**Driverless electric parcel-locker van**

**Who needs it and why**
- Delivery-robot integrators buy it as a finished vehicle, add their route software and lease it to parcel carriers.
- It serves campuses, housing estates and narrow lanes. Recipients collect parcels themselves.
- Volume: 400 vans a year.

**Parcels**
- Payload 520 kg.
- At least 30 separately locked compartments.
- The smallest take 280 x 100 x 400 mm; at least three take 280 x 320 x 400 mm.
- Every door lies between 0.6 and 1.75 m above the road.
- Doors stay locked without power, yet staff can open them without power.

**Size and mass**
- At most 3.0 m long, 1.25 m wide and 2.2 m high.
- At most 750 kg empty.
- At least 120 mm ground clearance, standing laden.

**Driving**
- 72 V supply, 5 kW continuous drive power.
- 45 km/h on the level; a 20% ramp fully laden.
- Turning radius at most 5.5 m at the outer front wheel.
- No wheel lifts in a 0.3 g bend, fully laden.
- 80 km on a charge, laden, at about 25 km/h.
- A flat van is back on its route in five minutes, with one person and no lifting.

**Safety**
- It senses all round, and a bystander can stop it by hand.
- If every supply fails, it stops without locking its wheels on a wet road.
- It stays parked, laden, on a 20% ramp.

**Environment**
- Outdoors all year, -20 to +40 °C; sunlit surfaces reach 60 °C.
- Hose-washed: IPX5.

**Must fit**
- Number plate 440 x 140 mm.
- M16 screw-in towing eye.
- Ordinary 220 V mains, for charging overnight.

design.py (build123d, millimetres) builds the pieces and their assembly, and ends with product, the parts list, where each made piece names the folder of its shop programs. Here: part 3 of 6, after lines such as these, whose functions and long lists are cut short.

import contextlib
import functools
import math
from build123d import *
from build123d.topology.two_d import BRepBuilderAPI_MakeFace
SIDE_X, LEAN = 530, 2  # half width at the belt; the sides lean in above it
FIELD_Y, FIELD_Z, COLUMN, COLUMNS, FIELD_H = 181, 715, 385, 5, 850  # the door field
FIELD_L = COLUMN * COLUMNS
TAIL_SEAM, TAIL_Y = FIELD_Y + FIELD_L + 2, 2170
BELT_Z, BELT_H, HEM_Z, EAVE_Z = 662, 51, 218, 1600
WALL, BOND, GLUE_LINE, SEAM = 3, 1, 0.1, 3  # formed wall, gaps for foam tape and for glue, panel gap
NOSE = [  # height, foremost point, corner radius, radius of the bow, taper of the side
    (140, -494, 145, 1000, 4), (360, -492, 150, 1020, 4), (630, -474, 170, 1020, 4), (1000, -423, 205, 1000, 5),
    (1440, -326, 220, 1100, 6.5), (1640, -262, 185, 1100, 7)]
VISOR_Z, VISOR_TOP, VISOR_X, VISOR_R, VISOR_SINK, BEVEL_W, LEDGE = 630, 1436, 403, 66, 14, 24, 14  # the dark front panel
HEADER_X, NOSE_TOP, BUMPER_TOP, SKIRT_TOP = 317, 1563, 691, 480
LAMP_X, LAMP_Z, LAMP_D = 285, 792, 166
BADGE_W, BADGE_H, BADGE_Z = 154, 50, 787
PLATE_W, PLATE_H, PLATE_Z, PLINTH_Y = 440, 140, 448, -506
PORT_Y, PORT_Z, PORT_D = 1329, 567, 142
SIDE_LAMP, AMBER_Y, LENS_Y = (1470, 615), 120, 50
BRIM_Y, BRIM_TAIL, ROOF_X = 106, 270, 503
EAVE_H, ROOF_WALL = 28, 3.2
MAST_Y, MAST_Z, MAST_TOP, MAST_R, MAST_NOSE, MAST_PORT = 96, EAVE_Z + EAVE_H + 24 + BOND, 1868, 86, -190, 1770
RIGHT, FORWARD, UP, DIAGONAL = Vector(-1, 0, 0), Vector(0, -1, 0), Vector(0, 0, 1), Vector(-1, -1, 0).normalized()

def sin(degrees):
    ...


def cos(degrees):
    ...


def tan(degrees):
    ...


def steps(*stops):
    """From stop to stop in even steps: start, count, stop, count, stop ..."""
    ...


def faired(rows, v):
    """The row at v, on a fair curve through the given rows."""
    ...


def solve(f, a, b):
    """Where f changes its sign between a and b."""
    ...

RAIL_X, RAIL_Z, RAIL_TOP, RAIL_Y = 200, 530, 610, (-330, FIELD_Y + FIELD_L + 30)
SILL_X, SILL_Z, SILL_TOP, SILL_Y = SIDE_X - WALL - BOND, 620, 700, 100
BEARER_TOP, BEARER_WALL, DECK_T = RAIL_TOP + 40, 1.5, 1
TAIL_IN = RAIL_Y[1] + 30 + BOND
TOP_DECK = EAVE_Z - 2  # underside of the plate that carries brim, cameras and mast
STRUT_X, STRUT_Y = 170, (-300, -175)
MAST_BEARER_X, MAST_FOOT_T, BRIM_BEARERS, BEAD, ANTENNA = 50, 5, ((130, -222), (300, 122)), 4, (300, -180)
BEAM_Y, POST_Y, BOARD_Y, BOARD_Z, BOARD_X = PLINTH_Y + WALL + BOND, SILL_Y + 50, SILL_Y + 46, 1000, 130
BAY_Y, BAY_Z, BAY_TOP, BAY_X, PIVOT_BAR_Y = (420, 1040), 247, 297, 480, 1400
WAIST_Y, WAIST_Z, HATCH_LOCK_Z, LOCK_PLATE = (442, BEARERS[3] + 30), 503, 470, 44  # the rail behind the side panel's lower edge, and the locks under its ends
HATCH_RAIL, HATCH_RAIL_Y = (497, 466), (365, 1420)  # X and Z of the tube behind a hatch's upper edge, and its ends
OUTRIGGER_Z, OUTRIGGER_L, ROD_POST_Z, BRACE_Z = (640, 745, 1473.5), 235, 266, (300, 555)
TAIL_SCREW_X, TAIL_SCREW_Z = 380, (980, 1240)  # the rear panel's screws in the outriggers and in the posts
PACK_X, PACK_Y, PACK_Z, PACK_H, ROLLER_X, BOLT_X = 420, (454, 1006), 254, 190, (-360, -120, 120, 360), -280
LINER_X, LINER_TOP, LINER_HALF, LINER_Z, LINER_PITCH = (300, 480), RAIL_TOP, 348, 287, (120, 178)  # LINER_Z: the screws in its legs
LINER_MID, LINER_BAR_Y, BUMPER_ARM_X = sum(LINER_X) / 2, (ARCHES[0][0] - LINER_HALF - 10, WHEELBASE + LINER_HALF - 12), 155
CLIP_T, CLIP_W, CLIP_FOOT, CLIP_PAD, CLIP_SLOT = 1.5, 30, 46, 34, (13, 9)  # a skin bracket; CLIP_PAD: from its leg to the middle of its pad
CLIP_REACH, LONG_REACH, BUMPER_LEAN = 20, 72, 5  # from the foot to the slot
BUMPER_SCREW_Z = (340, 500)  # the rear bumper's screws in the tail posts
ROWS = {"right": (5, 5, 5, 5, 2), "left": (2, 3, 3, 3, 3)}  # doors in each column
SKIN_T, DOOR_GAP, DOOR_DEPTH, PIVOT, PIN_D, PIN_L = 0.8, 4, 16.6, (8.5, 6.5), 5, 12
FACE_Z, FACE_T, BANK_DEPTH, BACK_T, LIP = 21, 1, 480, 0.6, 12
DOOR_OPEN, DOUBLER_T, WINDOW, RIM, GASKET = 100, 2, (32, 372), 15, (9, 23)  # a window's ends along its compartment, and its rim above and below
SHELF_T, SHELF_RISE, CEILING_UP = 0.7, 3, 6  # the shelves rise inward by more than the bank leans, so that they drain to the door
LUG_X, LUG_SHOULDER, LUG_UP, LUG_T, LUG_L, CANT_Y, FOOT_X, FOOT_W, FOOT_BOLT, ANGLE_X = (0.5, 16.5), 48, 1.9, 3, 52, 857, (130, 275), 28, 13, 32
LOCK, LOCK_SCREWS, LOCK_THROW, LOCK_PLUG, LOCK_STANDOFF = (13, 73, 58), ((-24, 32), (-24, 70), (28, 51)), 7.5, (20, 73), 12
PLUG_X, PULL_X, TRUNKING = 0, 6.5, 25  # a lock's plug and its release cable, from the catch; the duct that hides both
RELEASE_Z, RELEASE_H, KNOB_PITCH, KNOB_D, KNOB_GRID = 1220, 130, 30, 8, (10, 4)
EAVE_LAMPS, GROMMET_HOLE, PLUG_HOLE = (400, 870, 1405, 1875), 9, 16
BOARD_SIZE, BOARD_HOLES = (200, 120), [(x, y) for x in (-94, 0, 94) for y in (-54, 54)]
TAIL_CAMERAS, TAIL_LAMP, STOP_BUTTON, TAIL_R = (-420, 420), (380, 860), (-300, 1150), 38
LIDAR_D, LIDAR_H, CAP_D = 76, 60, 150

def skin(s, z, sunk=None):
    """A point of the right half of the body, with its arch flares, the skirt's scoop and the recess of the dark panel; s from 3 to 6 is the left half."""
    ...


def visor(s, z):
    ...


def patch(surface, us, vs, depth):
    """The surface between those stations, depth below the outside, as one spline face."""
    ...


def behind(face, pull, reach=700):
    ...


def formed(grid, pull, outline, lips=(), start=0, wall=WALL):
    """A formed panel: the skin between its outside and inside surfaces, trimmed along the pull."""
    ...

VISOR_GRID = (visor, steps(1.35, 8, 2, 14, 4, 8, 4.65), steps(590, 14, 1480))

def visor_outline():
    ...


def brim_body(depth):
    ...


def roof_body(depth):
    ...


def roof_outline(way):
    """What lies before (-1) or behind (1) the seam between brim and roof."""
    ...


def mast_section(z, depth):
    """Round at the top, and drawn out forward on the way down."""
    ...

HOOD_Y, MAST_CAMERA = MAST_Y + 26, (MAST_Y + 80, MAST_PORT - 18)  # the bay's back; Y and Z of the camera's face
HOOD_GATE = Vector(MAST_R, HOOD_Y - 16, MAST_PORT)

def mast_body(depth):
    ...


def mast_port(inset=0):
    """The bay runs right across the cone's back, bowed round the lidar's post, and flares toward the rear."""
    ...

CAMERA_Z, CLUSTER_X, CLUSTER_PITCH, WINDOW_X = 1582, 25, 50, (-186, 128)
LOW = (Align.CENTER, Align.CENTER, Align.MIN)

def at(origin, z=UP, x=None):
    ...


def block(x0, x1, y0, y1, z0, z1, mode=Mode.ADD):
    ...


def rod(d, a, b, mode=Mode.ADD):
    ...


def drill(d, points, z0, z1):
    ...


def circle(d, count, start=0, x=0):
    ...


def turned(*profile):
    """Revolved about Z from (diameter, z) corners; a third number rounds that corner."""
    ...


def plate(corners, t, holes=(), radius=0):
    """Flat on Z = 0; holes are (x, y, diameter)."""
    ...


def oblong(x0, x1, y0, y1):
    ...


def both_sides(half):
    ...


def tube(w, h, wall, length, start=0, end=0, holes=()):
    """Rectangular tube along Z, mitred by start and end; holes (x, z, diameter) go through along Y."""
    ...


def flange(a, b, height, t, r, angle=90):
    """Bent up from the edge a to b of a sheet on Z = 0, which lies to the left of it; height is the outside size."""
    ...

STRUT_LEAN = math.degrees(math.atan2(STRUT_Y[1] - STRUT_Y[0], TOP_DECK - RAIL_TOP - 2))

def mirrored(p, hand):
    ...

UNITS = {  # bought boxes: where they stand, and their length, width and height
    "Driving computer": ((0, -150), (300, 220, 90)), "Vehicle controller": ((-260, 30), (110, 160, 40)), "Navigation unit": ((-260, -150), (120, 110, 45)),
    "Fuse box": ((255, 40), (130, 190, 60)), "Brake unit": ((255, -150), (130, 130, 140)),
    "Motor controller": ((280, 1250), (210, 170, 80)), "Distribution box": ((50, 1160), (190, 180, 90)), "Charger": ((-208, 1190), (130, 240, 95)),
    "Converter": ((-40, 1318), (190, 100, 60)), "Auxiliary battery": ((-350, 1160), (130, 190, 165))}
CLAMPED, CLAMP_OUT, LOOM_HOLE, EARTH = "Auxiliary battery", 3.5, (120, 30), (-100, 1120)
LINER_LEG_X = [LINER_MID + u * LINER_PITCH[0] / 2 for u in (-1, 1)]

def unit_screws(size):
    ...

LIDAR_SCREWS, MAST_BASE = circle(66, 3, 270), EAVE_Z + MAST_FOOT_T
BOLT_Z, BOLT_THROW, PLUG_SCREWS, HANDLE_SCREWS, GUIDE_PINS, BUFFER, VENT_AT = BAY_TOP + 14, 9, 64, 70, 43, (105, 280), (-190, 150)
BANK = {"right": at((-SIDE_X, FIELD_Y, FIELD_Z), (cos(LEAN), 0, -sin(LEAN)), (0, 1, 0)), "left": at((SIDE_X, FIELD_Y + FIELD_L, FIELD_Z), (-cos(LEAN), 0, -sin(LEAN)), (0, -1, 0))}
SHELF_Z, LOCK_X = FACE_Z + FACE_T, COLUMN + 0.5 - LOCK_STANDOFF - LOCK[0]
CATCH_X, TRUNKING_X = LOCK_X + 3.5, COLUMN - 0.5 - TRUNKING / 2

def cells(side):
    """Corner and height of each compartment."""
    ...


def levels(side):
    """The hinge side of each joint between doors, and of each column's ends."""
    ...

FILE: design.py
def make_door_doubler():
    """Spot-welded into a door's corner, where it takes the hinge pin's load."""
    return plate(oblong(DOOR_GAP / 2 + SKIN_T, 40, 2 * SKIN_T + 0.1, DOOR_DEPTH), DOUBLER_T, [(*PIVOT, PIN_D + 0.25)], 1)


def window(h, grow=0):
    """A compartment's opening."""
    with BuildSketch() as opening:
        with Locations((sum(WINDOW) / 2, h / 2)):
            RectangleRounded(WINDOW[1] - WINDOW[0] + 2 * grow, h - 2 * RIM + 2 * grow, 6 + grow)
    return opening.face()


def door_gasket(rows):
    """A hollow section, stuck into the pan all round the window, with hinges and corner slits outside it. The frame presses it in by 2.8, and it lifts straight off. Drawn solid"""
    (width, height), h = GASKET, FIELD_H / rows
    with BuildPart() as gasket:
        with BuildSketch(Plane.XY.offset(SKIN_T)):
            add(window(h, width))
            add(window(h), mode=Mode.SUBTRACT)
        extrude(amount=height)
        fillet(gasket.edges().group_by(Axis.Z)[-1], 3.5)
    return gasket.part


def make_small_gasket():
    return door_gasket(5)


def make_medium_gasket():
    return door_gasket(3)


def make_tall_gasket():
    return door_gasket(2)


STAY_X, STAY_Z, STAY_DROP, STAY_SPAN, STAY_LEG = 138.5, 12, 46, 70, 70  # its loop on the cabinet, from the hinge side, the door's face and the shelf above
STAY_D, STAY_LOOP, STAY_HOLE = 2, 7, 5
STAY_EYE = STAY_LOOP + (STAY_HOLE - STAY_D) / 2 - 0.1  # from the middle of a loop to that of its hole


def make_door_stay():
    """It hangs slack behind the shut door, and comes taut at DOOR_OPEN, before the door meets its neighbour."""
    with BuildPart() as stay:
        with BuildLine() as cord:
            Line((0, -11), (0, -STAY_LEG))
            ThreePointArc((0, -STAY_LEG), (STAY_SPAN / 2, -STAY_LEG - STAY_SPAN / 2), (STAY_SPAN, -STAY_LEG))
            Line((STAY_SPAN, -STAY_LEG), (STAY_SPAN, -11))
        with BuildSketch(Plane.XZ.offset(11)):
            Circle(STAY_D / 2)
        sweep(path=cord.wire())
        for x in (0, STAY_SPAN):
            rod(5, (x, -15, 0), (x, -5, 0))
            add(Solid.make_torus(STAY_LOOP, STAY_D / 2, Plane((x, 0, 0))))
    return stay.part


def make_stay_lug():
    """Welded under a shelf, it reaches out through the window. X is the depth in the bank, and Y = 0 the middle of the stay's loop."""
    under = lambda z: (z, STAY_DROP - SHELF_T / cos(SHELF_RISE) + (z - SHELF_Z) * tan(SHELF_RISE))
    nose, low, high = STAY_Z - 6.5, STAY_EYE - 6.5, STAY_EYE + 6.5
    return plate([(nose, low), (36, low), under(54), under(26), (26, high), (nose, high)], 2, [(STAY_Z, STAY_EYE, STAY_HOLE)], 1)


def make_door_eye():
    """The foot is spot-welded to the door's back; X = 0 and Y = 0 are the middle of the stay's hole."""
    with BuildPart() as part:
        add(plate(oblong(-6, 18, 2.25, 15), 1.5))
        add(flange((-6, 2.25), (18, 2.25), STAY_Z - SKIN_T + 6, 1.5, 1.5))
        rod(STAY_HOLE, (0, -1, STAY_Z - SKIN_T), (0, 1, STAY_Z - SKIN_T), Mode.SUBTRACT)
    return part.part


def make_shelf():
    """Built top down; the lips at both ends lie flat on frame and back wall, and the corner at the hinge side is left free for the lug."""
    t, depth = SHELF_T, (BANK_DEPTH - SHELF_Z) / cos(SHELF_RISE)
    front, back = 90 - SHELF_RISE, 90 + SHELF_RISE
    x0, x1, y0, y1 = 0.5 + 2 * t, COLUMN - 0.5 - 2 * t, 2 * t * tan(front / 2), depth - 2 * t * tan(back / 2)
    with BuildPart() as shelf:
        add(plate(oblong(x0, x1, y0, y1), t))
        add([flange((LUG_X[1] + 3, y0), (x1 - t, y0), LIP, t, t, front), flange((x1 - t, y1), (x0 + t, y1), LIP, t, t, back)])
        add([flange((x1, y0 + t), (x1, y1 - t), LIP, t, t), flange((x0, y1 - t), (x0, LUG_L - SHELF_Z + 4), LIP, t, t)])
    return shelf.part


def make_hinge_lug():
    """Its shoulder stops on the door frame, to which it is welded all round, and its tail is welded to a partition; it carries a hinge pin and the door above."""
    x0, x1 = LUG_X
    with BuildPart() as lug:
        with BuildSketch() as blank:
            Polygon((x0, 1), (x1, 1), (x1, FACE_Z - 7), (LUG_SHOULDER, FACE_Z - 4), (LUG_SHOULDER, FACE_Z), (x1, FACE_Z), (x1, LUG_L), (x0, LUG_L), align=None)
            fillet(blank.vertices().filter_by(lambda v: abs(v.Y - FACE_Z) > 1), 2)
        extrude(amount=LUG_T, dir=UP)
        drill(PIN_D, [PIVOT], 0, LUG_T)
    return lug.part


def in_bank(up, depth):
    """X and Z in the van of a point of the right bank."""
    p = (BANK["right"] * Pos(0, up, depth)).position
    return p.X, p.Z


FOOT_Z, ROOF_UNDER = BEARER_TOP + DECK_T, EAVE_Z + EAVE_H + 20 - ROOF_WALL - BOND


def make_partition():
    """X and Y are the van's X and Z for the right bank; foot, head and a tab for the cant rail are bent toward Z."""
    back = lambda z: in_bank((z - FIELD_Z + BANK_DEPTH * sin(LEAN)) / cos(LEAN), BANK_DEPTH)[0]
    foot, head, top, x = FOOT_Z + 2, ROOF_UNDER - 2, CANT_Y + 27, -SILL_X + 36
    outline = [(x, foot), (back(foot), foot), (back(1585), 1585), (-130, head), (-360, head), in_bank(top, 60), in_bank(top, 36), in_bank(CANT_Y, 36), in_bank(CANT_Y, SHELF_Z), in_bank(-12, SHELF_Z), (x, SILL_TOP + 2)]
    middles = {round(y + h / 2, 3) for side in ROWS for _, y, h in cells(side)}
    with BuildPart() as part:
        add(plate(outline, 1, [(*in_bank(m + y, z), 7.1) for m in middles for y, z in LOCK_SCREWS]))
        add([flange((x + 1, foot), (back(foot) - 1, foot), FOOT_W, 1, 1), flange((-131, head), (-359, head), 18, 1, 1), flange(in_bank(top - 1, 36), in_bank(CANT_Y + 3, 36), 18, 1, 1)])
        for u in FOOT_X:
            rod(8.7, (-u, FOOT_Z, FOOT_BOLT + 0.5), (-u, FOOT_Z + 1, FOOT_BOLT + 0.5), Mode.SUBTRACT)
    return part.part


def door_frame(side):
    """The face of a bank, with a window for each door and a slot for each hinge lug."""
    cuts = [Pos(x, y) * window(h).wire() for x, y, h in cells(side)]
    cuts += [Wire.make_polygon(oblong(x + LUG_X[0] - 0.1, x + LUG_X[1] + 0.1, y + LUG_UP - LUG_T, y + LUG_UP + 0.2)) for x, y in levels(side)]
    with BuildPart() as part:
        extrude(Face(Wire.make_polygon(oblong(-12, FIELD_L + 12, -12, CANT_Y)), cuts), FACE_T, dir=UP)
    return part.part


def make_right_door_frame():
    return door_frame("right")


def make_left_door_frame():
    return door_frame("left")


def lead_hole(x, y, h):
    return x + TRUNKING_X, y + h / 2 + LOCK_PLUG[0]


def make_trunking():
    """From a lock to the back wall, over its plug, its lead and its release cable."""
    return tube(TRUNKING, TRUNKING, 1, BANK_DEPTH - SHELF_Z - LOCK[2])


def bank_back(side):
    return plate(oblong(-1, FIELD_L + 3, -16, FIELD_H + 34), BACK_T, [(*lead_hole(*c), PLUG_HOLE) for c in cells(side)])


def make_right_back_wall():
    return bank_back("right")


def make_left_back_wall():
    return bank_back("left")


def make_shear_angle():
    """Ties a bank's back wall to every bearer, and takes the parcels' braking force. X runs along the bank, Y outward from the van's middle."""
    wall = -in_bank((FOOT_Z - FIELD_Z + (BANK_DEPTH + BACK_T) * sin(LEAN)) / cos(LEAN), BANK_DEPTH + BACK_T)[0]
    edge, x0, x1 = wall - 2 * tan(45 + LEAN / 2), -FOOT_BOLT - 12, FIELD_L
    with BuildPart() as angle:
        add(plate(oblong(x0, x1, ANGLE_X - 12, edge), 1, [(c * COLUMN - FOOT_BOLT, ANGLE_X, 8.7) for c in range(COLUMNS + 1)]))
        add(flange((x1, edge), (x0, edge), 56, 1, 1, 90 + LEAN))
    return angle.part


CANT_FROM = POST_Y + 1


def make_cant_rail():
    return tube(25, 30, 1.5, FIELD_Y + FIELD_L - CANT_FROM, holes=[(0, y - CANT_FROM, GROMMET_HOLE) for y in EAVE_LAMPS])


def grommet(hole, bore, length):
    return turned((bore, -length), (hole - 0.6, -length), (hole + 0.3, 1 - length), (hole + 0.3, 0), (hole + 4, 0), (hole + 4, 1.5), (bore, 1.5))


def make_loom_grommet():
    return grommet(64, 56, 5)


def make_mast_grommet():
    return grommet(34, 26, 16)


def make_grommet():
    return grommet(GROMMET_HOLE, 3, 3)


def make_slit_grommet():
    """It goes round a lock's lead and release cable once the plug has passed the hole."""
    return grommet(PLUG_HOLE, 7, 3)


def make_tow_plug():
    """Keeps the socket's thread clean."""
    return grommet(16, 5, 14)


def make_sill_bush():
    """Lines both walls of the sill."""
    return grommet(GROMMET_HOLE, 3, 30.5)


def make_hinge_pin():
    """Its grooves hold it in the lug, and a door turns on either end; with those doors open it is tapped out."""
    h = PIN_L / 2
    return turned((0, -h), (PIN_D - 1, -h), (PIN_D, 0.5 - h), (PIN_D, -1.8), (PIN_D + 0.08, -1.4), (PIN_D + 0.08, 1.4), (PIN_D, 1.8), (PIN_D, h - 0.5), (PIN_D - 1, h), (0, h))


def make_catch():
    """The foot lies on the door's back; X = 0 and Y = 0 are the middle of the tongue."""
    with BuildPart() as catch:
        add(plate(oblong(-14, 5, 3, 22), 2))
        add(flange((-14, 3), (5, 3), 46, 2, 2))
        block(-15, -5, -2, 2, 13, 47, Mode.SUBTRACT)
        block(-2.6, 2.6, -2, 2, 33, 41.3, Mode.SUBTRACT)
    return catch.part

def make_lock_case():
    """In a bank's axes, from the middle of the catch at the door's face."""
    x0, x1 = LOCK_X - CATCH_X, LOCK_X + LOCK[0] - CATCH_X
    with BuildPart() as case:
        block(x0, x1, -LOCK[1] / 2, LOCK[1] / 2, SHELF_Z, SHELF_Z + LOCK[2])
        block(x0, x1, -2, 2, SHELF_Z, 50, Mode.SUBTRACT)
        block(-1.7, 1.7, -3.5, 22 + LOCK_THROW, 35.9, 42.1, Mode.SUBTRACT)
        block(PLUG_X - 2.7, PLUG_X + 3.1, LOCK_PLUG[0] - 6.3, LOCK_PLUG[0] + 6.3, LOCK_PLUG[1], SHELF_Z + LOCK[2], Mode.SUBTRACT)
        for y, z in LOCK_SCREWS:
            rod(4.5, (x0, y, z), (x1, y, z), Mode.SUBTRACT)
    return case.part


def make_lock_bolt():
    """The catch rides up its ramp as the door shuts."""
    with BuildPart() as bolt:
        with BuildSketch(Plane.YZ):
            Polygon((-3.5, 42), (-3.5, 41.5), (2, 36), (22, 36), (22, 42), align=None)
        extrude(amount=1.6, both=True)
    return bolt.part


KNOBS = [(KNOB_PITCH * (i - (KNOB_GRID[0] - 1) / 2), KNOB_PITCH * (j - (KNOB_GRID[1] - 1) / 2)) for i in range(KNOB_GRID[0]) for j in range(KNOB_GRID[1])]


def make_release_plate():
    """Between the nose struts, behind the front panel: from here every door and hatch is opened by hand, without power."""
    return plate(oblong(12.5 - STRUT_X, STRUT_X - 12.5, -RELEASE_H / 2, RELEASE_H / 2), 1.5, [(x, y, KNOB_D) for x, y in KNOBS])


def make_release_knob():
    """The end of a lock's pull cable; its ribbed sleeve holds the sheath in the plate."""
    return turned((0, -12), (KNOB_D - 1, -12), (KNOB_D + 0.06, -3), (KNOB_D + 0.06, 0), (12, 0), (12, 2), (6, 2), (6, 12), (16, 15), (16, 20, 2), (0, 20))


def make_lock_board():
    return plate(oblong(-BOARD_SIZE[0] / 2, BOARD_SIZE[0] / 2, -BOARD_SIZE[1] / 2, BOARD_SIZE[1] / 2), 1.6, [(x, y, 3.2) for x, y in BOARD_HOLES])


# ================================================================ trim, lamps and sensors
STRIP_T = 2


def make_belt_strip():
    return plate(oblong(0, TAIL_SEAM - FIELD_Y - 2, 0, BELT_H), STRIP_T)


def make_belt_cap():
    """X runs forward from the seam."""
    with BuildPart() as cap:
        with BuildSketch() as blank:
            Rectangle(FIELD_Y + 13, BELT_H, align=(Align.MIN, Align.CENTER))
            fillet(blank.vertices().group_by(Axis.X)[-1], 22)
        extrude(amount=1)
        drill(8, [(FIELD_Y - 2 - y, 0) for y in (AMBER_Y, LENS_Y)], 0, 1)
    return cap.part


def make_amber_marker():
    return turned((0, 0), (30, 0), (30, 3), (20, 9, 12), (0, 9))


def lens(length, width, height):
    with BuildPart() as part:
        with BuildSketch():
            RectangleRounded(length, width, 4)
        extrude(amount=height, taper=8)
    return part.part


def make_front_side_lens():
    return lens(76, 24, 4)


def make_side_lamp_body():
    return lens(98, 38, 7)


def make_side_lamp_lens():
    return lens(72, 22, 1.5)


def make_eave_lamp():
    with BuildPart() as lamp:
        with BuildSketch():
            SlotOverall(100, 17)
        extrude(amount=9)
        fillet(lamp.edges().group_by(Axis.Z)[-1], 5)
        for x in (-22, 0, 22):
            block(x - 1, x + 1, -9, 9, 5, 9, Mode.SUBTRACT)
    return lamp.part


PORT_HINGE, PORT_DEPTH, PORT_SCREWS = (-56, 0, 7), 44, circle(50, 4, 45)


def make_charge_inlet():
    """Z = 0 lies on the panel, X points forward."""
    with BuildPart() as inlet:
        add(turned((0, -PORT_DEPTH), (70, -PORT_DEPTH), (84, -30), (84, 0), (PORT_D, 0), (PORT_D, 7, 2.5), (PORT_D - 22, 7), (PORT_D - 22, 2), (74, 2), (74, -22), (0, -22)))
        rod(46, (0, 0, -22), (0, 0, -4))
        drill(7, circle(26, 3), -18, -4)
        drill(6, PORT_SCREWS, -PORT_DEPTH, 11 - PORT_DEPTH)
        x, _, z = PORT_HINGE
        block(-72, x + 8, -12.1, 12.1, 2, 12, Mode.SUBTRACT)
        for h in (-1, 1):
            rod(7, (x - 8, h * 12.1, z), (x - 8, h * 18, z))
        rod(3, (x - 8, -13, z), (x - 8, 13, z))
    return inlet.part


def make_inlet_bracket():
    """Hangs from a bearer, and takes the push and pull of the plug."""
    back = Plane(PORT * Pos(0, 0, -PORT_DEPTH - 4))
    top = (RAIL_TOP - back.origin.Z) / back.y_dir.Z
    return plate([(-36, -30), (36, -30), (36, 20), (22, top), (-36, top)], 4, [(0, 0, 24)] + [(x, y, 6.6) for x, y in PORT_SCREWS], 3)


def make_inlet_seal():
    """A bead between the inlet's flange and the curved panel."""
    with BuildPart() as bead:
        add(PORT * Pos(0, 0, -8) * ring(PORT_D - 26, PORT_D - 6, 8))
        add(behind(patch(skin, steps(-1.47, 6, -1.23), steps(470, 12, 665), 0), RIGHT, 40), mode=Mode.SUBTRACT, clean=False)
    return bead.part


def make_charge_flap():
    x, _, z = PORT_HINGE
    with BuildPart() as flap:
        add(turned((0, 2), (PORT_D - 26, 2), (PORT_D - 26, 8, 2), (0, 8)))
        block(x - 8, x + 6, -12, 12, 4.5, 8)
        rod(7, (x - 8, -12, z), (x - 8, 12, z))
        rod(3, (x - 8, -13, z), (x - 8, 13, z), Mode.SUBTRACT)
    return flap.part


def make_vent_fan():
    with BuildPart() as fan:
        block(-62, 62, -48, 48, 0, 34)
        block(-57, 57, -42, 42, 0, 5, Mode.SUBTRACT)
        rod(84, (0, 0, 9), (0, 0, 34), Mode.SUBTRACT)
        rod(36, (0, 0, 9), (0, 0, 32))
    return fan.part


LAMP_Y, BEZEL_SLANT, LAMP_SCREWS = -372, 18, circle(152, 2, 90)


def bezel_front(depth=0):
    return Plane((0, 0, 33 - depth / cos(BEZEL_SLANT)), z_dir=(-sin(BEZEL_SLANT), 0, -cos(BEZEL_SLANT)))


def bezel_body():
    return split(turned((139.2, -14), (LAMP_D + 0.2, -14), (LAMP_D + 2, 64), (145.6, 64)), bezel_front(), mode=Mode.PRIVATE)


def make_lamp_bezel():
    """A funnel with a rim; Z points forward from the lamp's ring, and the rim follows the panel, which falls away toward X."""
    with BuildPart() as bezel:
        add(bezel_body())
        for outside, depth in ((LAMP_D - 2.6, 2.5), (LAMP_D + 10, 12)):  # cored from behind
            add(split(turned((144, -15), (outside, -15), (outside - 2, 64), (150.4, 64)), bezel_front(depth), mode=Mode.PRIVATE), mode=Mode.SUBTRACT)
        for x, y in LAMP_SCREWS:
            add(split(Solid.make_cone(4.8, 6.6, 52, Plane((x, y, -14))) & bezel_body(), bezel_front(1), mode=Mode.PRIVATE))
            add(Solid.make_cone(2.05, 1.6, 43, Plane((x, y, -14))), mode=Mode.SUBTRACT)
    return bezel.part


def make_headlamp():
    with BuildPart() as lamp:
        add(turned((0, -62), (90, -62), (130, -18), (166, -18), (166, -14), (138, -14), (138, 0), (124, 0), (124, -4), (96, -4), (96, 0), (70, -4), (66, 0), (40, 6, 60), (0, 6)))
        add(Pos(0, 0, 1) * ring(54, 58, 3.5))  # the projector's rim
        drill(5.3, LAMP_SCREWS, -18, -14)
    return lamp.part


def make_lamp_barrel():
    """Lines the bezel; it is fluted toward its mouth."""
    with BuildPart() as barrel:
        add(turned((124.2, 0), (138, 0), (138, 60), (131, 60)))
        with BuildSketch(Plane.XY.offset(24)):
            with PolarLocations(64.5, 72):
                Rectangle(4, 2.5)
        extrude(amount=36, mode=Mode.SUBTRACT)
        split(bisect_by=bezel_front(4))
    return barrel.part


def make_light_ring():
    return turned((96, -4), (124, -4), (124, 3, 3), (96, 3, 3))


def make_number_plate():
    return plate(oblong(-PLATE_W / 2, PLATE_W / 2, -PLATE_H / 2, PLATE_H / 2), 1, radius=10)


BADGE_R = faired(NOSE, BADGE_Z)[2] + WALL + 2 * BOND


def make_badge():
    """Rolled to the panel's bow; built face down."""
    turn = math.degrees((BADGE_W / 2 - 4) / BADGE_R)
    with BuildPart() as badge:
        add(plate(oblong(-2, 2, -BADGE_H / 2, BADGE_H / 2), 2))
        add([flange((2 * h, -h * BADGE_H / 2), (2 * h, h * BADGE_H / 2), (BADGE_R + 2) * tan(turn / 2) + 2, 2, BADGE_R, turn) for h in (-1, 1)])
    return badge.part


CAMERA_EARS, BRACKET_T, BRACKET_REACH, POD_STUD = [(-17, 0), (17, 0)], 3, TOP_DECK - CAMERA_Z + 1, 32


def make_camera():
    """Z = 0 is the face behind the barrel, with two ears for its screws."""
    with BuildPart() as camera:
        block(-13, 13, -13, 13, -24, 0)
        block(-22, 22, -6, 6, -3, 0)
        drill(3.4, CAMERA_EARS, -3, 0)
        add(turned((0, 0), (22, 0), (22, 22), (17, 22), (15, 19.5), (8, 21, 8), (0, 21)))
        rod(9, (0, 0, -34), (0, 0, -24))
    return camera.part


def make_surround_camera():
    """A pod under a hood, whose fisheye looks down at the ground beside the van. Z = 0 is the shoulder of its neck, Y is up."""
    with BuildPart() as pod:
        add(turned((0, -POD_STUD), (16, -POD_STUD), (16, 0), (20, 0), (20, 11), (0, 11)))
        with BuildSketch(Plane.YZ):
            Polygon((-13, 11), (14, 11), (14, 29), (2, 29), (-13, 15), align=None)
        extrude(amount=17, both=True)
        fillet(pod.edges().filter_by(lambda e: abs(abs(e.center().X) - 17) < 0.01 and e.center().Z > 11.5 and e.center().Y < 13.5), 3)
        add(at((0, -1, 17.5), (0, -1, 1)) * turned((0, 0), (18, 0), (18, 8), (14, 8), (11, 11, 5), (0, 12)))
        block(-14, 14, 14, 21, 18, 29.5)
    return pod.part


def bracket(holes):
    """Y = 0 is the lens, and the upper edge is welded."""
    return plate(oblong(-22, 22, -14, BRACKET_REACH), BRACKET_T, holes, 2)


def make_camera_bracket():
    """Open at its free edge, so that a camera slides out."""
    with BuildPart() as part:
        add(bracket([(0, 0, 22.6)] + [(x, y, 3) for x, y in CAMERA_EARS]))
        block(-11.3, 11.3, -14, 0, 0, BRACKET_T, Mode.SUBTRACT)
    return part.part


def make_pod_bracket():
    return bracket([(0, 0, 16.5)])


BAR_TAP, BAR_T, EAR_TAP = 12, 20, 7
BAR_POD, BAR_CAMERAS = -CLUSTER_PITCH / 2, [k * CLUSTER_PITCH for k in (-1.5, 0.5, 1.5)]


def make_camera_bar():
    """Z = 0 is its face."""
    top = TOP_DECK - CAMERA_Z
    with BuildPart() as bar:
        block(-100, 100, top - 32, top, -BAR_T, 0)
        drill(22.5, [(x, 0) for x in BAR_CAMERAS], -BAR_T, 0)
        drill(16.5, [(BAR_POD, 0)], -BAR_T, 0)
        for d, depth in ((3, EAR_TAP), (2.5, EAR_TAP + 1.6)):
            drill(d, [(x + u, v) for x in BAR_CAMERAS for u, v in CAMERA_EARS], -BAR_T, depth - BAR_T)
        for x in (-CLUSTER_PITCH, CLUSTER_PITCH):
            for d, depth in ((4, BAR_TAP), (3.3, BAR_TAP + 2.2)):
                rod(d, (x, top, -7), (x, top - depth, -7), Mode.SUBTRACT)
    return bar.part


def make_speaker():
    """Its horn opens forward and down, into the notch of the band."""
    with BuildPart() as speaker:
        block(-52, 52, -28, 0, -60, 0)
        with BuildSketch(Plane.XY.offset(-42)):
            Polygon(*both_sides([(50, -28), (42, -50)]), align=None)
        extrude(amount=42, dir=UP)
        split(bisect_by=Plane((0, -28, 0), z_dir=(0, 16, -22)))
        with BuildSketch(Plane.YZ):
            Polygon((-4, 0), (-4, -34), (-36, -34), (-48, -14), (-48, 0), align=None)
        extrude(amount=39, both=True, mode=Mode.SUBTRACT)
    return speaker.part


def make_antenna():
    """It sees the sky through the plastic brim."""
    return turned((0, -14), (16, -14), (16, 0), (72, 0), (72, 8), (56, 24, 10), (0, 24))


def make_lidar():
    with BuildPart() as lidar:
        add(turned((0, 0), (LIDAR_D, 0), (LIDAR_D, 32), (LIDAR_D - 2, 33), (LIDAR_D - 2, LIDAR_H - 4), (LIDAR_D, LIDAR_H - 3), (LIDAR_D, LIDAR_H), (0, LIDAR_H)))
        drill(4, LIDAR_SCREWS, 0, 11)
        drill(5, [(0, 0)], LIDAR_H - 10, LIDAR_H)
    return lidar.part


def make_lidar_cap():
    """Hollow underneath, with a boss and a ring that stand on the lidar."""
    return turned((5.5, 0), (13, 0), (13.6, 6), (66, 6), (66.4, 0), (69.6, 0), (70, 6), (LIDAR_D, 6), (CAP_D - 12, 0), (CAP_D, 0), (CAP_D, 2), (LIDAR_D, 9), (11.4, 9), (5.5, 6))


def make_mast_collar():
    return turned((LIDAR_D + 1, 29), (LIDAR_D + 16, 29), (2 * MAST_R, 2), (2 * MAST_R, 0), (2 * MAST_R - 6, 0), (LIDAR_D + 13, 26), (LIDAR_D + 1, 26))


def camera_housing(inset):
    """The block in the lower half of the bay, inset from its outside, and drafted toward the rear."""
    (y, z), start = MAST_CAMERA, HOOD_Y - 8
    with BuildPart() as housing:
        with BuildSketch(Plane.XZ.offset(-start)):
            with Locations((0, z - 20)):
                RectangleRounded(98 - 2 * inset, 86 - 2 * inset, 8 - inset)
        extrude(amount=start - y - WALL + inset, taper=1.5)
    return housing.part


def make_mast_hood():
    """The dark shell that lines the cone's bay, and houses the camera."""
    y, z = MAST_CAMERA
    with BuildPart() as hood:
        add(mast_body(0))
        add(mast_port(GLUE_LINE), mode=Mode.INTERSECT)
        add([mast_port(WALL) - camera_housing(0), camera_housing(WALL)], mode=Mode.SUBTRACT)
        rod(22.2, (0, y - 1, z), (0, y + WALL + 1, z), Mode.SUBTRACT)
        with BuildSketch(Plane(HOOD_GATE + (0, 5, 0), z_dir=FORWARD)):  # a pad for the sprue
            Circle(3)
        extrude(amount=5, taper=3)
    return hood.part


# ---- the tail
def tail_body(z0, z1, lean, depth):
    back = TAIL_Y - depth
    with BuildPart() as body:
        block(-600, 600, TAIL_SEAM - 60, back, z0, z1)
        for h in (-1, 1):
            split(bisect_by=Plane((h * (SIDE_X - depth), TAIL_SEAM, FIELD_Z), z_dir=(-h, -tan(3), -tan(lean))))
        fillet([e for e in body.edges() if e.center().Y > back - 0.01 and z0 + 1 < e.center().Z < z1 - 1], TAIL_R - depth)
    return body.part


def tail_panel(z0, z1, lean, holes):
    with BuildPart() as panel:
        add(tail_body(z0, z1, lean, 0))
        add(tail_body(z0, z1, lean, WALL), mode=Mode.SUBTRACT)
        split(bisect_by=Plane((0, TAIL_SEAM + 2, 0), z_dir=(0, 1, 0)))
        with BuildSketch(Plane.XZ.offset(10 - TAIL_IN)):
            for x, z, d in holes:
                with Locations((x, z)):
                    Circle(d / 2)
        extrude(amount=-30, mode=Mode.SUBTRACT)
    return panel.part


TAIL_CAMERA_Z = OUTRIGGER_Z[2] + 12.5 + BRACKET_REACH
TAIL_SCREWS = [(h * x, z) for h in (-1, 1) for x, heights in ((RAIL_X, TAIL_SCREW_Z), (TAIL_SCREW_X, OUTRIGGER_Z[1:])) for z in heights]
BUMPER_SCREWS = [(h * x, z) for h in (-1, 1) for x, heights in ((RAIL_X, BUMPER_SCREW_Z), (TAIL_SCREW_X, OUTRIGGER_Z[:1]), (LINER_LEG_X[1], [LINER_Z])) for z in heights]
BUMPER_HOLES = [(x, z, 8) for x, z in BUMPER_SCREWS]
TAIL_HOLES = [(x, TAIL_CAMERA_Z, 25) for x in TAIL_CAMERAS] + [(0, TAIL_CAMERA_Z, 16.5)] + [(h * TAIL_LAMP[0], TAIL_LAMP[1], 100) for h in (-1, 1)] + [(*STOP_BUTTON, 22.3)] + [(x, z, 8) for x, z in TAIL_SCREWS]


def make_rear_panel():
    return tail_panel(FIELD_Z + 2, NOSE_TOP, LEAN, TAIL_HOLES)


def make_rear_bumper():
    return tail_panel(HEM_Z, BELT_Z - 1, 0, BUMPER_HOLES)


def tail_strip(half, height):
    """Built face down."""
    r, leg = TAIL_R - 2, TAIL_IN + STRIP_T - TAIL_SEAM - 1
    with BuildPart() as strip:
        add(plate(oblong(r + STRIP_T - half, half - r - STRIP_T, 0, height), STRIP_T))
        add([flange((h * (half - r - STRIP_T), height * (h < 0)), (h * (half - r - STRIP_T), height * (h > 0)), leg, STRIP_T, r) for h in (-1, 1)])
    return strip.part


def make_rear_belt_strip():
    return tail_strip(SIDE_X - 1, BELT_H)


def make_rear_eave_strip():
    return tail_strip(ROOF_X - 7, EAVE_Z - NOSE_TOP - 4)


def make_tail_lamp():
    return turned((0, -40), (80, -40), (99.8, -10), (99.8, 0), (124, 0), (124, 6), (100, 12, 40), (0, 12))


def make_stop_button():
    return turned((0, -45), (22, -45), (22, 0), (30, 0), (30, 10), (20, 10), (20, 16), (40, 16), (40, 26, 6), (0, 26))


def make_button_nut():
    return turned((22, 0), (34, 0), (34, 6), (22, 6))


def make_tape_pad():
    """Acrylic foam tape, pressed from 1.5 mm into the gap."""
    return tape(36)


def make_tape_strip():
    return tape(220)


def make_lap_plate():
    """Backs the tape across a seam between two panels."""
    return plate(oblong(-20, 20, -7, 7), 1.5, radius=3)


def skin_bracket(reach, lean=0):
    """The leg lies on the frame, with Y inward from the foot, which is bonded to a panel. The slot takes up the frame's errors, and lets the plastic grow."""
    half, edge = CLIP_W / 2, 2 * CLIP_T * tan(45 - lean / 2)
    with BuildPart() as part:
        add(plate(oblong(-half, half, edge, reach + 10), CLIP_T))
        add(flange((-half, edge), (half, edge), CLIP_FOOT, CLIP_T, CLIP_T, 90 - lean))
        with BuildSketch():
            with Locations((0, reach)):
                SlotOverall(*CLIP_SLOT)
        extrude(amount=CLIP_T, mode=Mode.SUBTRACT)
    return part.part


def make_skin_bracket():
    return skin_bracket(CLIP_REACH)


def make_long_skin_bracket():
    return skin_bracket(LONG_REACH)


def make_bumper_bracket():
    return skin_bracket(CLIP_REACH, BUMPER_LEAN)


def make_bracket_pad():
    """On a skin bracket's foot, in the bracket's axes."""
    with BuildPart() as pad:
        block(2 - CLIP_W / 2, CLIP_W / 2 - 2, -BEAD - 0.8, 0, CLIP_PAD - 10, CLIP_PAD + 10)
    return pad.part


def clip_at(corner, inward, z):
    return at(corner, z, inward.cross(z))


def clip_under(point, normal, lean=0):
    """A skin bracket under a level face of the frame, with its pad behind that point of the skin."""
    inward = -Vector(normal.X, normal.Y).normalized()
    return clip_at(point + inward * (WALL + BEAD + CLIP_PAD * tan(lean)) + UP * CLIP_PAD, inward, -UP)


def slot_of(clip):
    return (clip * Pos(0, CLIP_REACH)).position


def floor_clip(x):
    spot = front_place(x, RAIL_TOP - CLIP_PAD)
    return clip_under(spot.position, axis(spot), BUMPER_LEAN)


def bar_clip(hand):
    """Under the end of the front liner bar."""
    def clip(y):
        spot = side_place(y, LINER_Z - 10 - CLIP_PAD, hand, 0)
        return clip_under(spot.position, axis(spot))
    return clip(solve(lambda y: slot_of(clip(y)).Y - LINER_BAR_Y[0], LINER_BAR_Y[0] - 30, LINER_BAR_Y[0] + 10))


PANEL_BRACKETS = {"lower": (90, 685, 6), "upper": (177, 1360, 15)}  # X and Z of the foot's middle, and the panel's lean there
PANEL_FOOT, PANEL_LEG, PANEL_HOLE, PANEL_LIFT, PANEL_SCREW = (50, 40), 56, 42, 5.5, 55


def bracket_place(which, hand):
    """On the front panel's back, with X up its slope and Z inward."""
    x, z, lean = PANEL_BRACKETS[which]
    spot = front_place(-x, z, surface=visor)
    back = -Vector(axis(spot).X, axis(spot).Y).normalized()
    rise, inward = UP * cos(lean) + back * sin(lean), back * cos(lean) - UP * sin(lean)
    return at(*[mirrored(v, hand) for v in (spot.position + inward * (BEAD - BOND) - rise * PANEL_FOOT[0] / 2, inward, rise)])


def leg_hole(which):
    """On the underside of a bracket's level leg, with Z up."""
    lean = PANEL_BRACKETS[which][2]
    return at((PANEL_HOLE * sin(lean) - 4 * tan(45 + lean / 2), 0, PANEL_HOLE * cos(lean)), (cos(lean), 0, -sin(lean)), Y)


def panel_hole(which, hand):
    return (bracket_place(which, hand) * leg_hole(which)).position


def panel_bracket(which):
    length, width = PANEL_FOOT
    with BuildPart() as part:
        add(plate(oblong(0, length, -width / 2, width / 2), 2))
        add(flange((0, width / 2), (0, -width / 2), PANEL_LEG, 2, 2, 90 + PANEL_BRACKETS[which][2]))
        add(leg_hole(which) * Solid.make_cylinder(4.35, 2), mode=Mode.SUBTRACT)
    return part.part


def make_upper_panel_bracket():
    return panel_bracket("upper")


def make_lower_panel_bracket():
    return panel_bracket("lower")


def make_panel_hook():
    """Stands forward from a nose strut; X and Y are the van's Y and Z."""
    _, y, z = panel_hole("upper", 1)
    strut = lambda z: STRUT_Y[0] + (z - RAIL_TOP - 2) * tan(STRUT_LEAN) - 12.5 / cos(STRUT_LEAN)
    return plate([(strut(z - 45), z - 45), (strut(z), z), (y + 3.6, z), (y + 3.6, z + 3.5), (y + 2, z + 5), (y - 2, z + 5), (y - 3.6, z + 3.5), (y - 3.6, z), (y - 12, z), (y - 12, z - 12)], 3)


def make_panel_spacer():
    return ring(8, 14, panel_hole("lower", 1).Z - RAIL_TOP - 2)


def make_panel_bead():
    with BuildPart() as part:
        block(4, PANEL_FOOT[0] - 4, 4 - PANEL_FOOT[1] / 2, PANEL_FOOT[1] / 2 - 4, -BEAD - 0.3, 0)
    return part.part


def make_panel_seal():
    """Foam tape all round the front panel's back, pressed from 1.5 mm into the gap."""
    with BuildSketch() as trim:
        add(offset(Face(visor_outline().outer_wire()), -4, mode=Mode.PRIVATE))
        offset(amount=5 - LEDGE, mode=Mode.SUBTRACT)
    return formed(VISOR_GRID, FORWARD, trim.face(), start=-BOND - 0.1, wall=1.5)


def make_brim_bead():
    """Thick enough to shear as the plastic grows in the sun."""
    with BuildPart() as part:
        block(-60, 60, -9, 9, 0, BEAD)
    return part.part


def make_roof_seal():
    """The bead that fills the seam between brim and roof, from the underside of the lower to the top of the higher."""
    with BuildSketch(Plane.XY.offset(EAVE_Z + GLUE_LINE)) as gap:
        Rectangle(2 * ROOF_X + 20, 2 * BRIM_TAIL + 20)
        add([roof_outline(-1), roof_outline(1)], mode=Mode.SUBTRACT)
    slab = Solid.extrude(max(gap.sketch.faces(), key=lambda f: f.bounding_box().size.X), (0, 0, 100))
    with BuildPart() as seam:
        add([slab & body(0) for body in (roof_body, brim_body)])
        add(slab & roof_body(ROOF_WALL + 0.5) & brim_body(ROOF_WALL + 0.5), mode=Mode.SUBTRACT)
    return max(seam.solids(), key=lambda s: s.volume)


def make_eave_seal():
    """A bead laid on a cant rail, which bonds and seals the inside of the roof's edge."""
    with BuildPart() as seal:
        block(0, FIELD_L + FIELD_Y - CANT_FROM, 0, 10, 0, 15)
    return seal.part


def make_mast_seal():
    """The bead that bonds the cone to the brim, all round."""
    with BuildPart() as seam:
        with BuildSketch(Plane.XY.offset(MAST_Z - BOND)):
            add(mast_section(MAST_Z, 0))
            add(mast_section(MAST_Z, 8), mode=Mode.SUBTRACT)
        extrude(amount=BOND, dir=UP)
    return seam.part


def make_lidar_seal():
    """Stretched over the lidar; the collar presses on it."""
    return ring(LIDAR_D - 2, LIDAR_D + 10, 5)


def tape(length):
    with BuildPart() as strip:
        block(-length / 2, length / 2, -5, 5, -0.25, BOND + 0.25)
    return strip.part


def unit(name, fins=0):
    """A bought box on four M6 screws, with its plugs on top at the rear."""
    size = length, width, height = UNITS[name][1]
    with BuildPart() as box:
        with BuildSketch():
            RectangleRounded(length, width, 8)
        extrude(amount=height)
        for x in steps(-length / 2 + 15, fins - 1, length / 2 - 15) if fins else ():
            block(x - 3, x + 3, -width / 2, width / 2 - 40, height - 16, height, Mode.SUBTRACT)
        for x in (-length / 4, 0, length / 4):
            block(x - 11, x + 11, width / 2 - 30, width / 2 - 10, height, height + 12)
        drill(6, unit_screws(size), 0, 14)
    return box.part


def plug(name, k):
    """Top of a box's plug -1, 0 or 1."""
    (x, y), (length, width, height) = UNITS[name]
    return Vector(x + k * length / 4, y + width / 2 - 20, (RAIL_TOP + 2 if y < BAY_Y[0] else BAY_TOP) + height + 12)


def make_driving_computer():
    return unit("Driving computer", 18)


def make_vehicle_controller():
    return unit("Vehicle controller")


def make_navigation_unit():
    return unit("Navigation unit")


def make_auxiliary_battery():
    length, width, height = UNITS[CLAMPED][1]
    with BuildPart() as box:
        with BuildSketch():
            RectangleRounded(length, width, 8)
        extrude(amount=height)
        for x in (-length / 4, length / 4):
            block(x - 11, x + 11, width / 2 - 30, width / 2 - 10, height, height + 12)
    return box.part


def make_battery_clamp():
    """A cross on the auxiliary battery: two lips hold its sides, and two long screws draw it down and hold its ends."""
    length, width, _ = UNITS[CLAMPED][1]
    x, y = length / 2, width / 2 + CLAMP_OUT
    with BuildPart() as clamp:
        add(plate(both_sides([(12, -y - 10), (12, -20), (x, -20), (x, 20), (12, 20), (12, y + 10)]), 3, [(0, -y, 6.6), (0, y, 6.6)]))
        add([flange((x * h, -20 * h), (x * h, 20 * h), 22, 3, 3) for h in (-1, 1)])
    return clamp.part


def make_earth_stud():
    with BuildPart() as stud:
        add(turned((0, 0), (14, 0), (14, 3), (6, 3), (6, 20), (0, 20)))
        add(Pos(0, 0, 3) * hexagon(8, 11))
    return stud.part


def make_fuse_box():
    return unit("Fuse box")


def make_brake_unit():
    return unit("Brake unit")


def make_motor_controller():
    return unit("Motor controller", 13)


def make_distribution_box():
    return unit("Distribution box")


def make_charger():
    return unit("Charger", 12)


def make_converter():
    return unit("Converter", 12)


# ================================================================ standard parts
HEADS = {3: (5.6, 2.4), 4: (7, 4), 6: (10, 6), 8: (13, 8), 10: (16, 10)}
HEXAGONS = {8: (13, 5.3), 10: (16, 6.4), 12: (18, 7.5), 16: (24, 10)}


def cap_screw(d, length):
    head, high = HEADS[d]
    with BuildPart() as screw:
        add(turned((0, -length), (d - 0.8, -length), (d, 0.4 - length), (d, 0), (head, 0), (head, high), (0, high)))
        with BuildSketch(Plane.XY.offset(high / 2)):
            RegularPolygon(d * 0.39, 6, major_radius=False)
        extrude(amount=high, mode=Mode.SUBTRACT)
    return screw.part


def hexagon(d, high):
    with BuildSketch() as section:
        RegularPolygon(HEXAGONS[d][0] / 2, 6, major_radius=False)
    return Solid.extrude(section.face(), (0, 0, high))


def bolt(d, length):
    with BuildPart() as part:
        add(hexagon(d, HEXAGONS[d][1]))
        add(turned((0, -length), (d - 1.2, -length), (d, 0.6 - length), (d, 0), (0, 0)))
    return part.part


def nut(d, high, collar=0):
    with BuildPart() as part:
        add(hexagon(d, high))
        if collar:
            Cylinder(d * 0.68, high + collar, align=LOW)
        drill(d, [(0, 0)], 0, high + collar)
    return part.part


def tapping_screw(d, length):
    return turned((0, -length), (0.2 * d, -length), (d, 0.8 * d - length), (d, 0), (1.9 * d, 0), (1.9 * d, 0.48 * d), (1.28 * d, 0.83 * d), (0, 0.83 * d))


def ring(bore, outside, width):
    return turned((bore, 0), (outside, 0), (outside, width), (bore, width))


def race(bore, outside, width):
    """One ring of a ball bearing."""
    with BuildPart() as part:
        add(ring(bore, outside, width))
        chamfer(part.edges().filter_by(GeomType.CIRCLE), 0.5)
    return part.part


def button_screw():
    with BuildPart() as screw:
        add(turned((0, -20), (3.1, -20), (4, -19.5), (4, 0), (7.6, 0), (7.6, 0.4), (6.4, 1.3), (3.6, 2.2), (0, 2.2)))
        with BuildSketch(Plane.XY.offset(0.9)):
            RegularPolygon(1.25, 6, major_radius=False)
        extrude(amount=2, mode=Mode.SUBTRACT)
    return screw.part


def countersunk_screw():
    return turned((0, -16), (5, -16), (5, -3.1), (11.2, 0), (0, 0))


def make_bank_screw():
    """Z = 0 is the face of its captive washer."""
    with BuildPart() as screw:
        add(Pos(0, 0, 1.6) * cap_screw(6, 12))
        Cylinder(9, 1.6, align=LOW)
    return screw.part


def make_bracket_screw():
    """Z = 0 is the face of its captive washer."""
    with BuildPart() as screw:
        add(Pos(0, 0, 1.5) * tapping_screw(4.8, 13))
        Cylinder(8, 1.5, align=LOW)
    return screw.part


def security_screw(shank):
    with BuildPart() as screw:
        add(shank)
        add(turned((0, 0), (11, 0), (11, 0.6), (9, 2.2), (5, 3.3), (0, 3.3)))
        with BuildSketch(Plane.XY.offset(1.2)):
            RegularPolygon(2, 6, major_radius=False)
            Circle(0.7, mode=Mode.SUBTRACT)
        extrude(amount=3, mode=Mode.SUBTRACT)
    return screw.part


def clinch_nut(d, shank, body, high):
    return turned((d, -0.9), (shank, -0.9), (shank, 0), (body, 0), (body, high), (d, high))


# ================================================================ where each copy goes, in the order of assembly
HANDS = ((-1, "right"), (1, "left"))
X, Y = Vector(1, 0, 0), Vector(0, 1, 0)
places, bodies, joins, order = {}, {"frame": []}, [], []
joints, loops, stops, couples, springs, slings, drives, cables = [], [], [], [], [], [], [], []
benches = [order]


def copy(piece, place, body="frame"):
    places.setdefault(piece, []).append(place)
    name = f"{piece}-{len(places[piece])}"
    bodies.setdefault(body, []).append(name)
    return name


def put(names, way=None, travel=60, **more):
    benches[-1].append({"put": [names] if isinstance(names, str) else list(names), **({} if way is None else {"from": way.normalized(), "travel": travel}), **more})


def fit(piece, place, way=None, travel=60, to=(), how="weld", body="frame", **more):
    """One copy: placed, brought in from way, and joined to others."""
    name = copy(piece, place, body)
    put(name, way, travel, **more)
    joins.extend([name, other, how] for other in ([to] if isinstance(to, str) else to))
    return name


def axis(place):
    return Plane(place).z_dir


def drive_in(piece, spots, travel=30, body="frame", singly=False, onward=()):
    """Screws or nuts that come along their own axis, and before that along onward; on the running gear, screws in tapped holes get thread locker."""
    names = [copy(piece, spot, body) for spot in spots]
    for batch in [[name] for name in names] if singly else [names]:
        put(batch, **({"path": [axis(spots[0]) * travel, *onward]} if onward else {"way": axis(spots[0]), "travel": travel}))
    return names


def taped(carrier, spots, piece="Tape pad", body="frame"):
    """Foam tape on the carrier's face; the next piece is bonded to what this returns."""
    names = drive_in(piece, spots, 10, body, singly=len({tuple(round(v) for v in axis(spot)) for spot in spots}) > 1)
    joins.extend([name, other, "glue"] for name, other in zip(names, [carrier] * len(names) if isinstance(carrier, str) else carrier))
    return names


def grommets(wall, spots, piece="Grommet"):
    joins.extend([name, wall, "press"] for name in drive_in(piece, spots, 6))


def bond(piece, pads):
    joins.extend([piece, pad, "glue"] for pad in pads)


@contextlib.contextmanager
def aside(name):
    benches.append([])
    yield
    built = benches.pop()
    benches[-1].append({"group": name, "steps": built})


def joint(name, kind, on, point, way, moves=None, **more):
    joints.append({"name": name, "type": kind, "on": on, "moves": moves or name, "at": Vector(point), "axis": Vector(way).normalized(), **more})


def bearing(size, place, inner, outer):
    return [copy(f"Inner ring {size}", place, inner), copy(f"Outer ring {size}", place, outer)]


LATCH = at((BOLT_X, BAY_Y[0] + 14, BOLT_Z), Y, (-1, 0, 0))


LOCK_FACE = LOCK_X + LOCK[0] - CATCH_X
RELEASE = at((0, STRUT_Y[0] + (RELEASE_Z - RAIL_TOP - 2) * tan(STRUT_LEAN), RELEASE_Z), (0, -cos(STRUT_LEAN), sin(STRUT_LEAN)))


def clinched(piece, sheet, spots):
    joins.extend([name, sheet, "press"] for name in drive_in(piece, spots, 8))


def lock_spots(lock, x, way):
    """On the lines of a lock's screws."""
    return [lock * at((x, y, z), way) for y, z in LOCK_SCREWS]


def hatch_locks(hand):
    """Both lie flat, ahead of the waist hangers."""
    return [at((hand * (HATCH_RAIL[0] - 10 + SKIN_T), y - LOCK_PLATE, HATCH_LOCK_Z), X * -hand, UP) for y in (WAIST_Y[0] - 3, WAIST_Y[1])]


def lock_unit(name, place):
    """A solenoid lock as a joint with its drive; returns its case and bolt."""
    unit = [copy("Lock case", place), copy("Lock bolt", place, name)]
    joint(name, "slide", "frame", (place * Pos(0, 0, 39)).position, Plane(place).y_dir, range=[0, LOCK_THROW])
    drives.append({"joint": name, "by": unit, "rated": 10, "peak": 25, "speed": 150})
    return unit
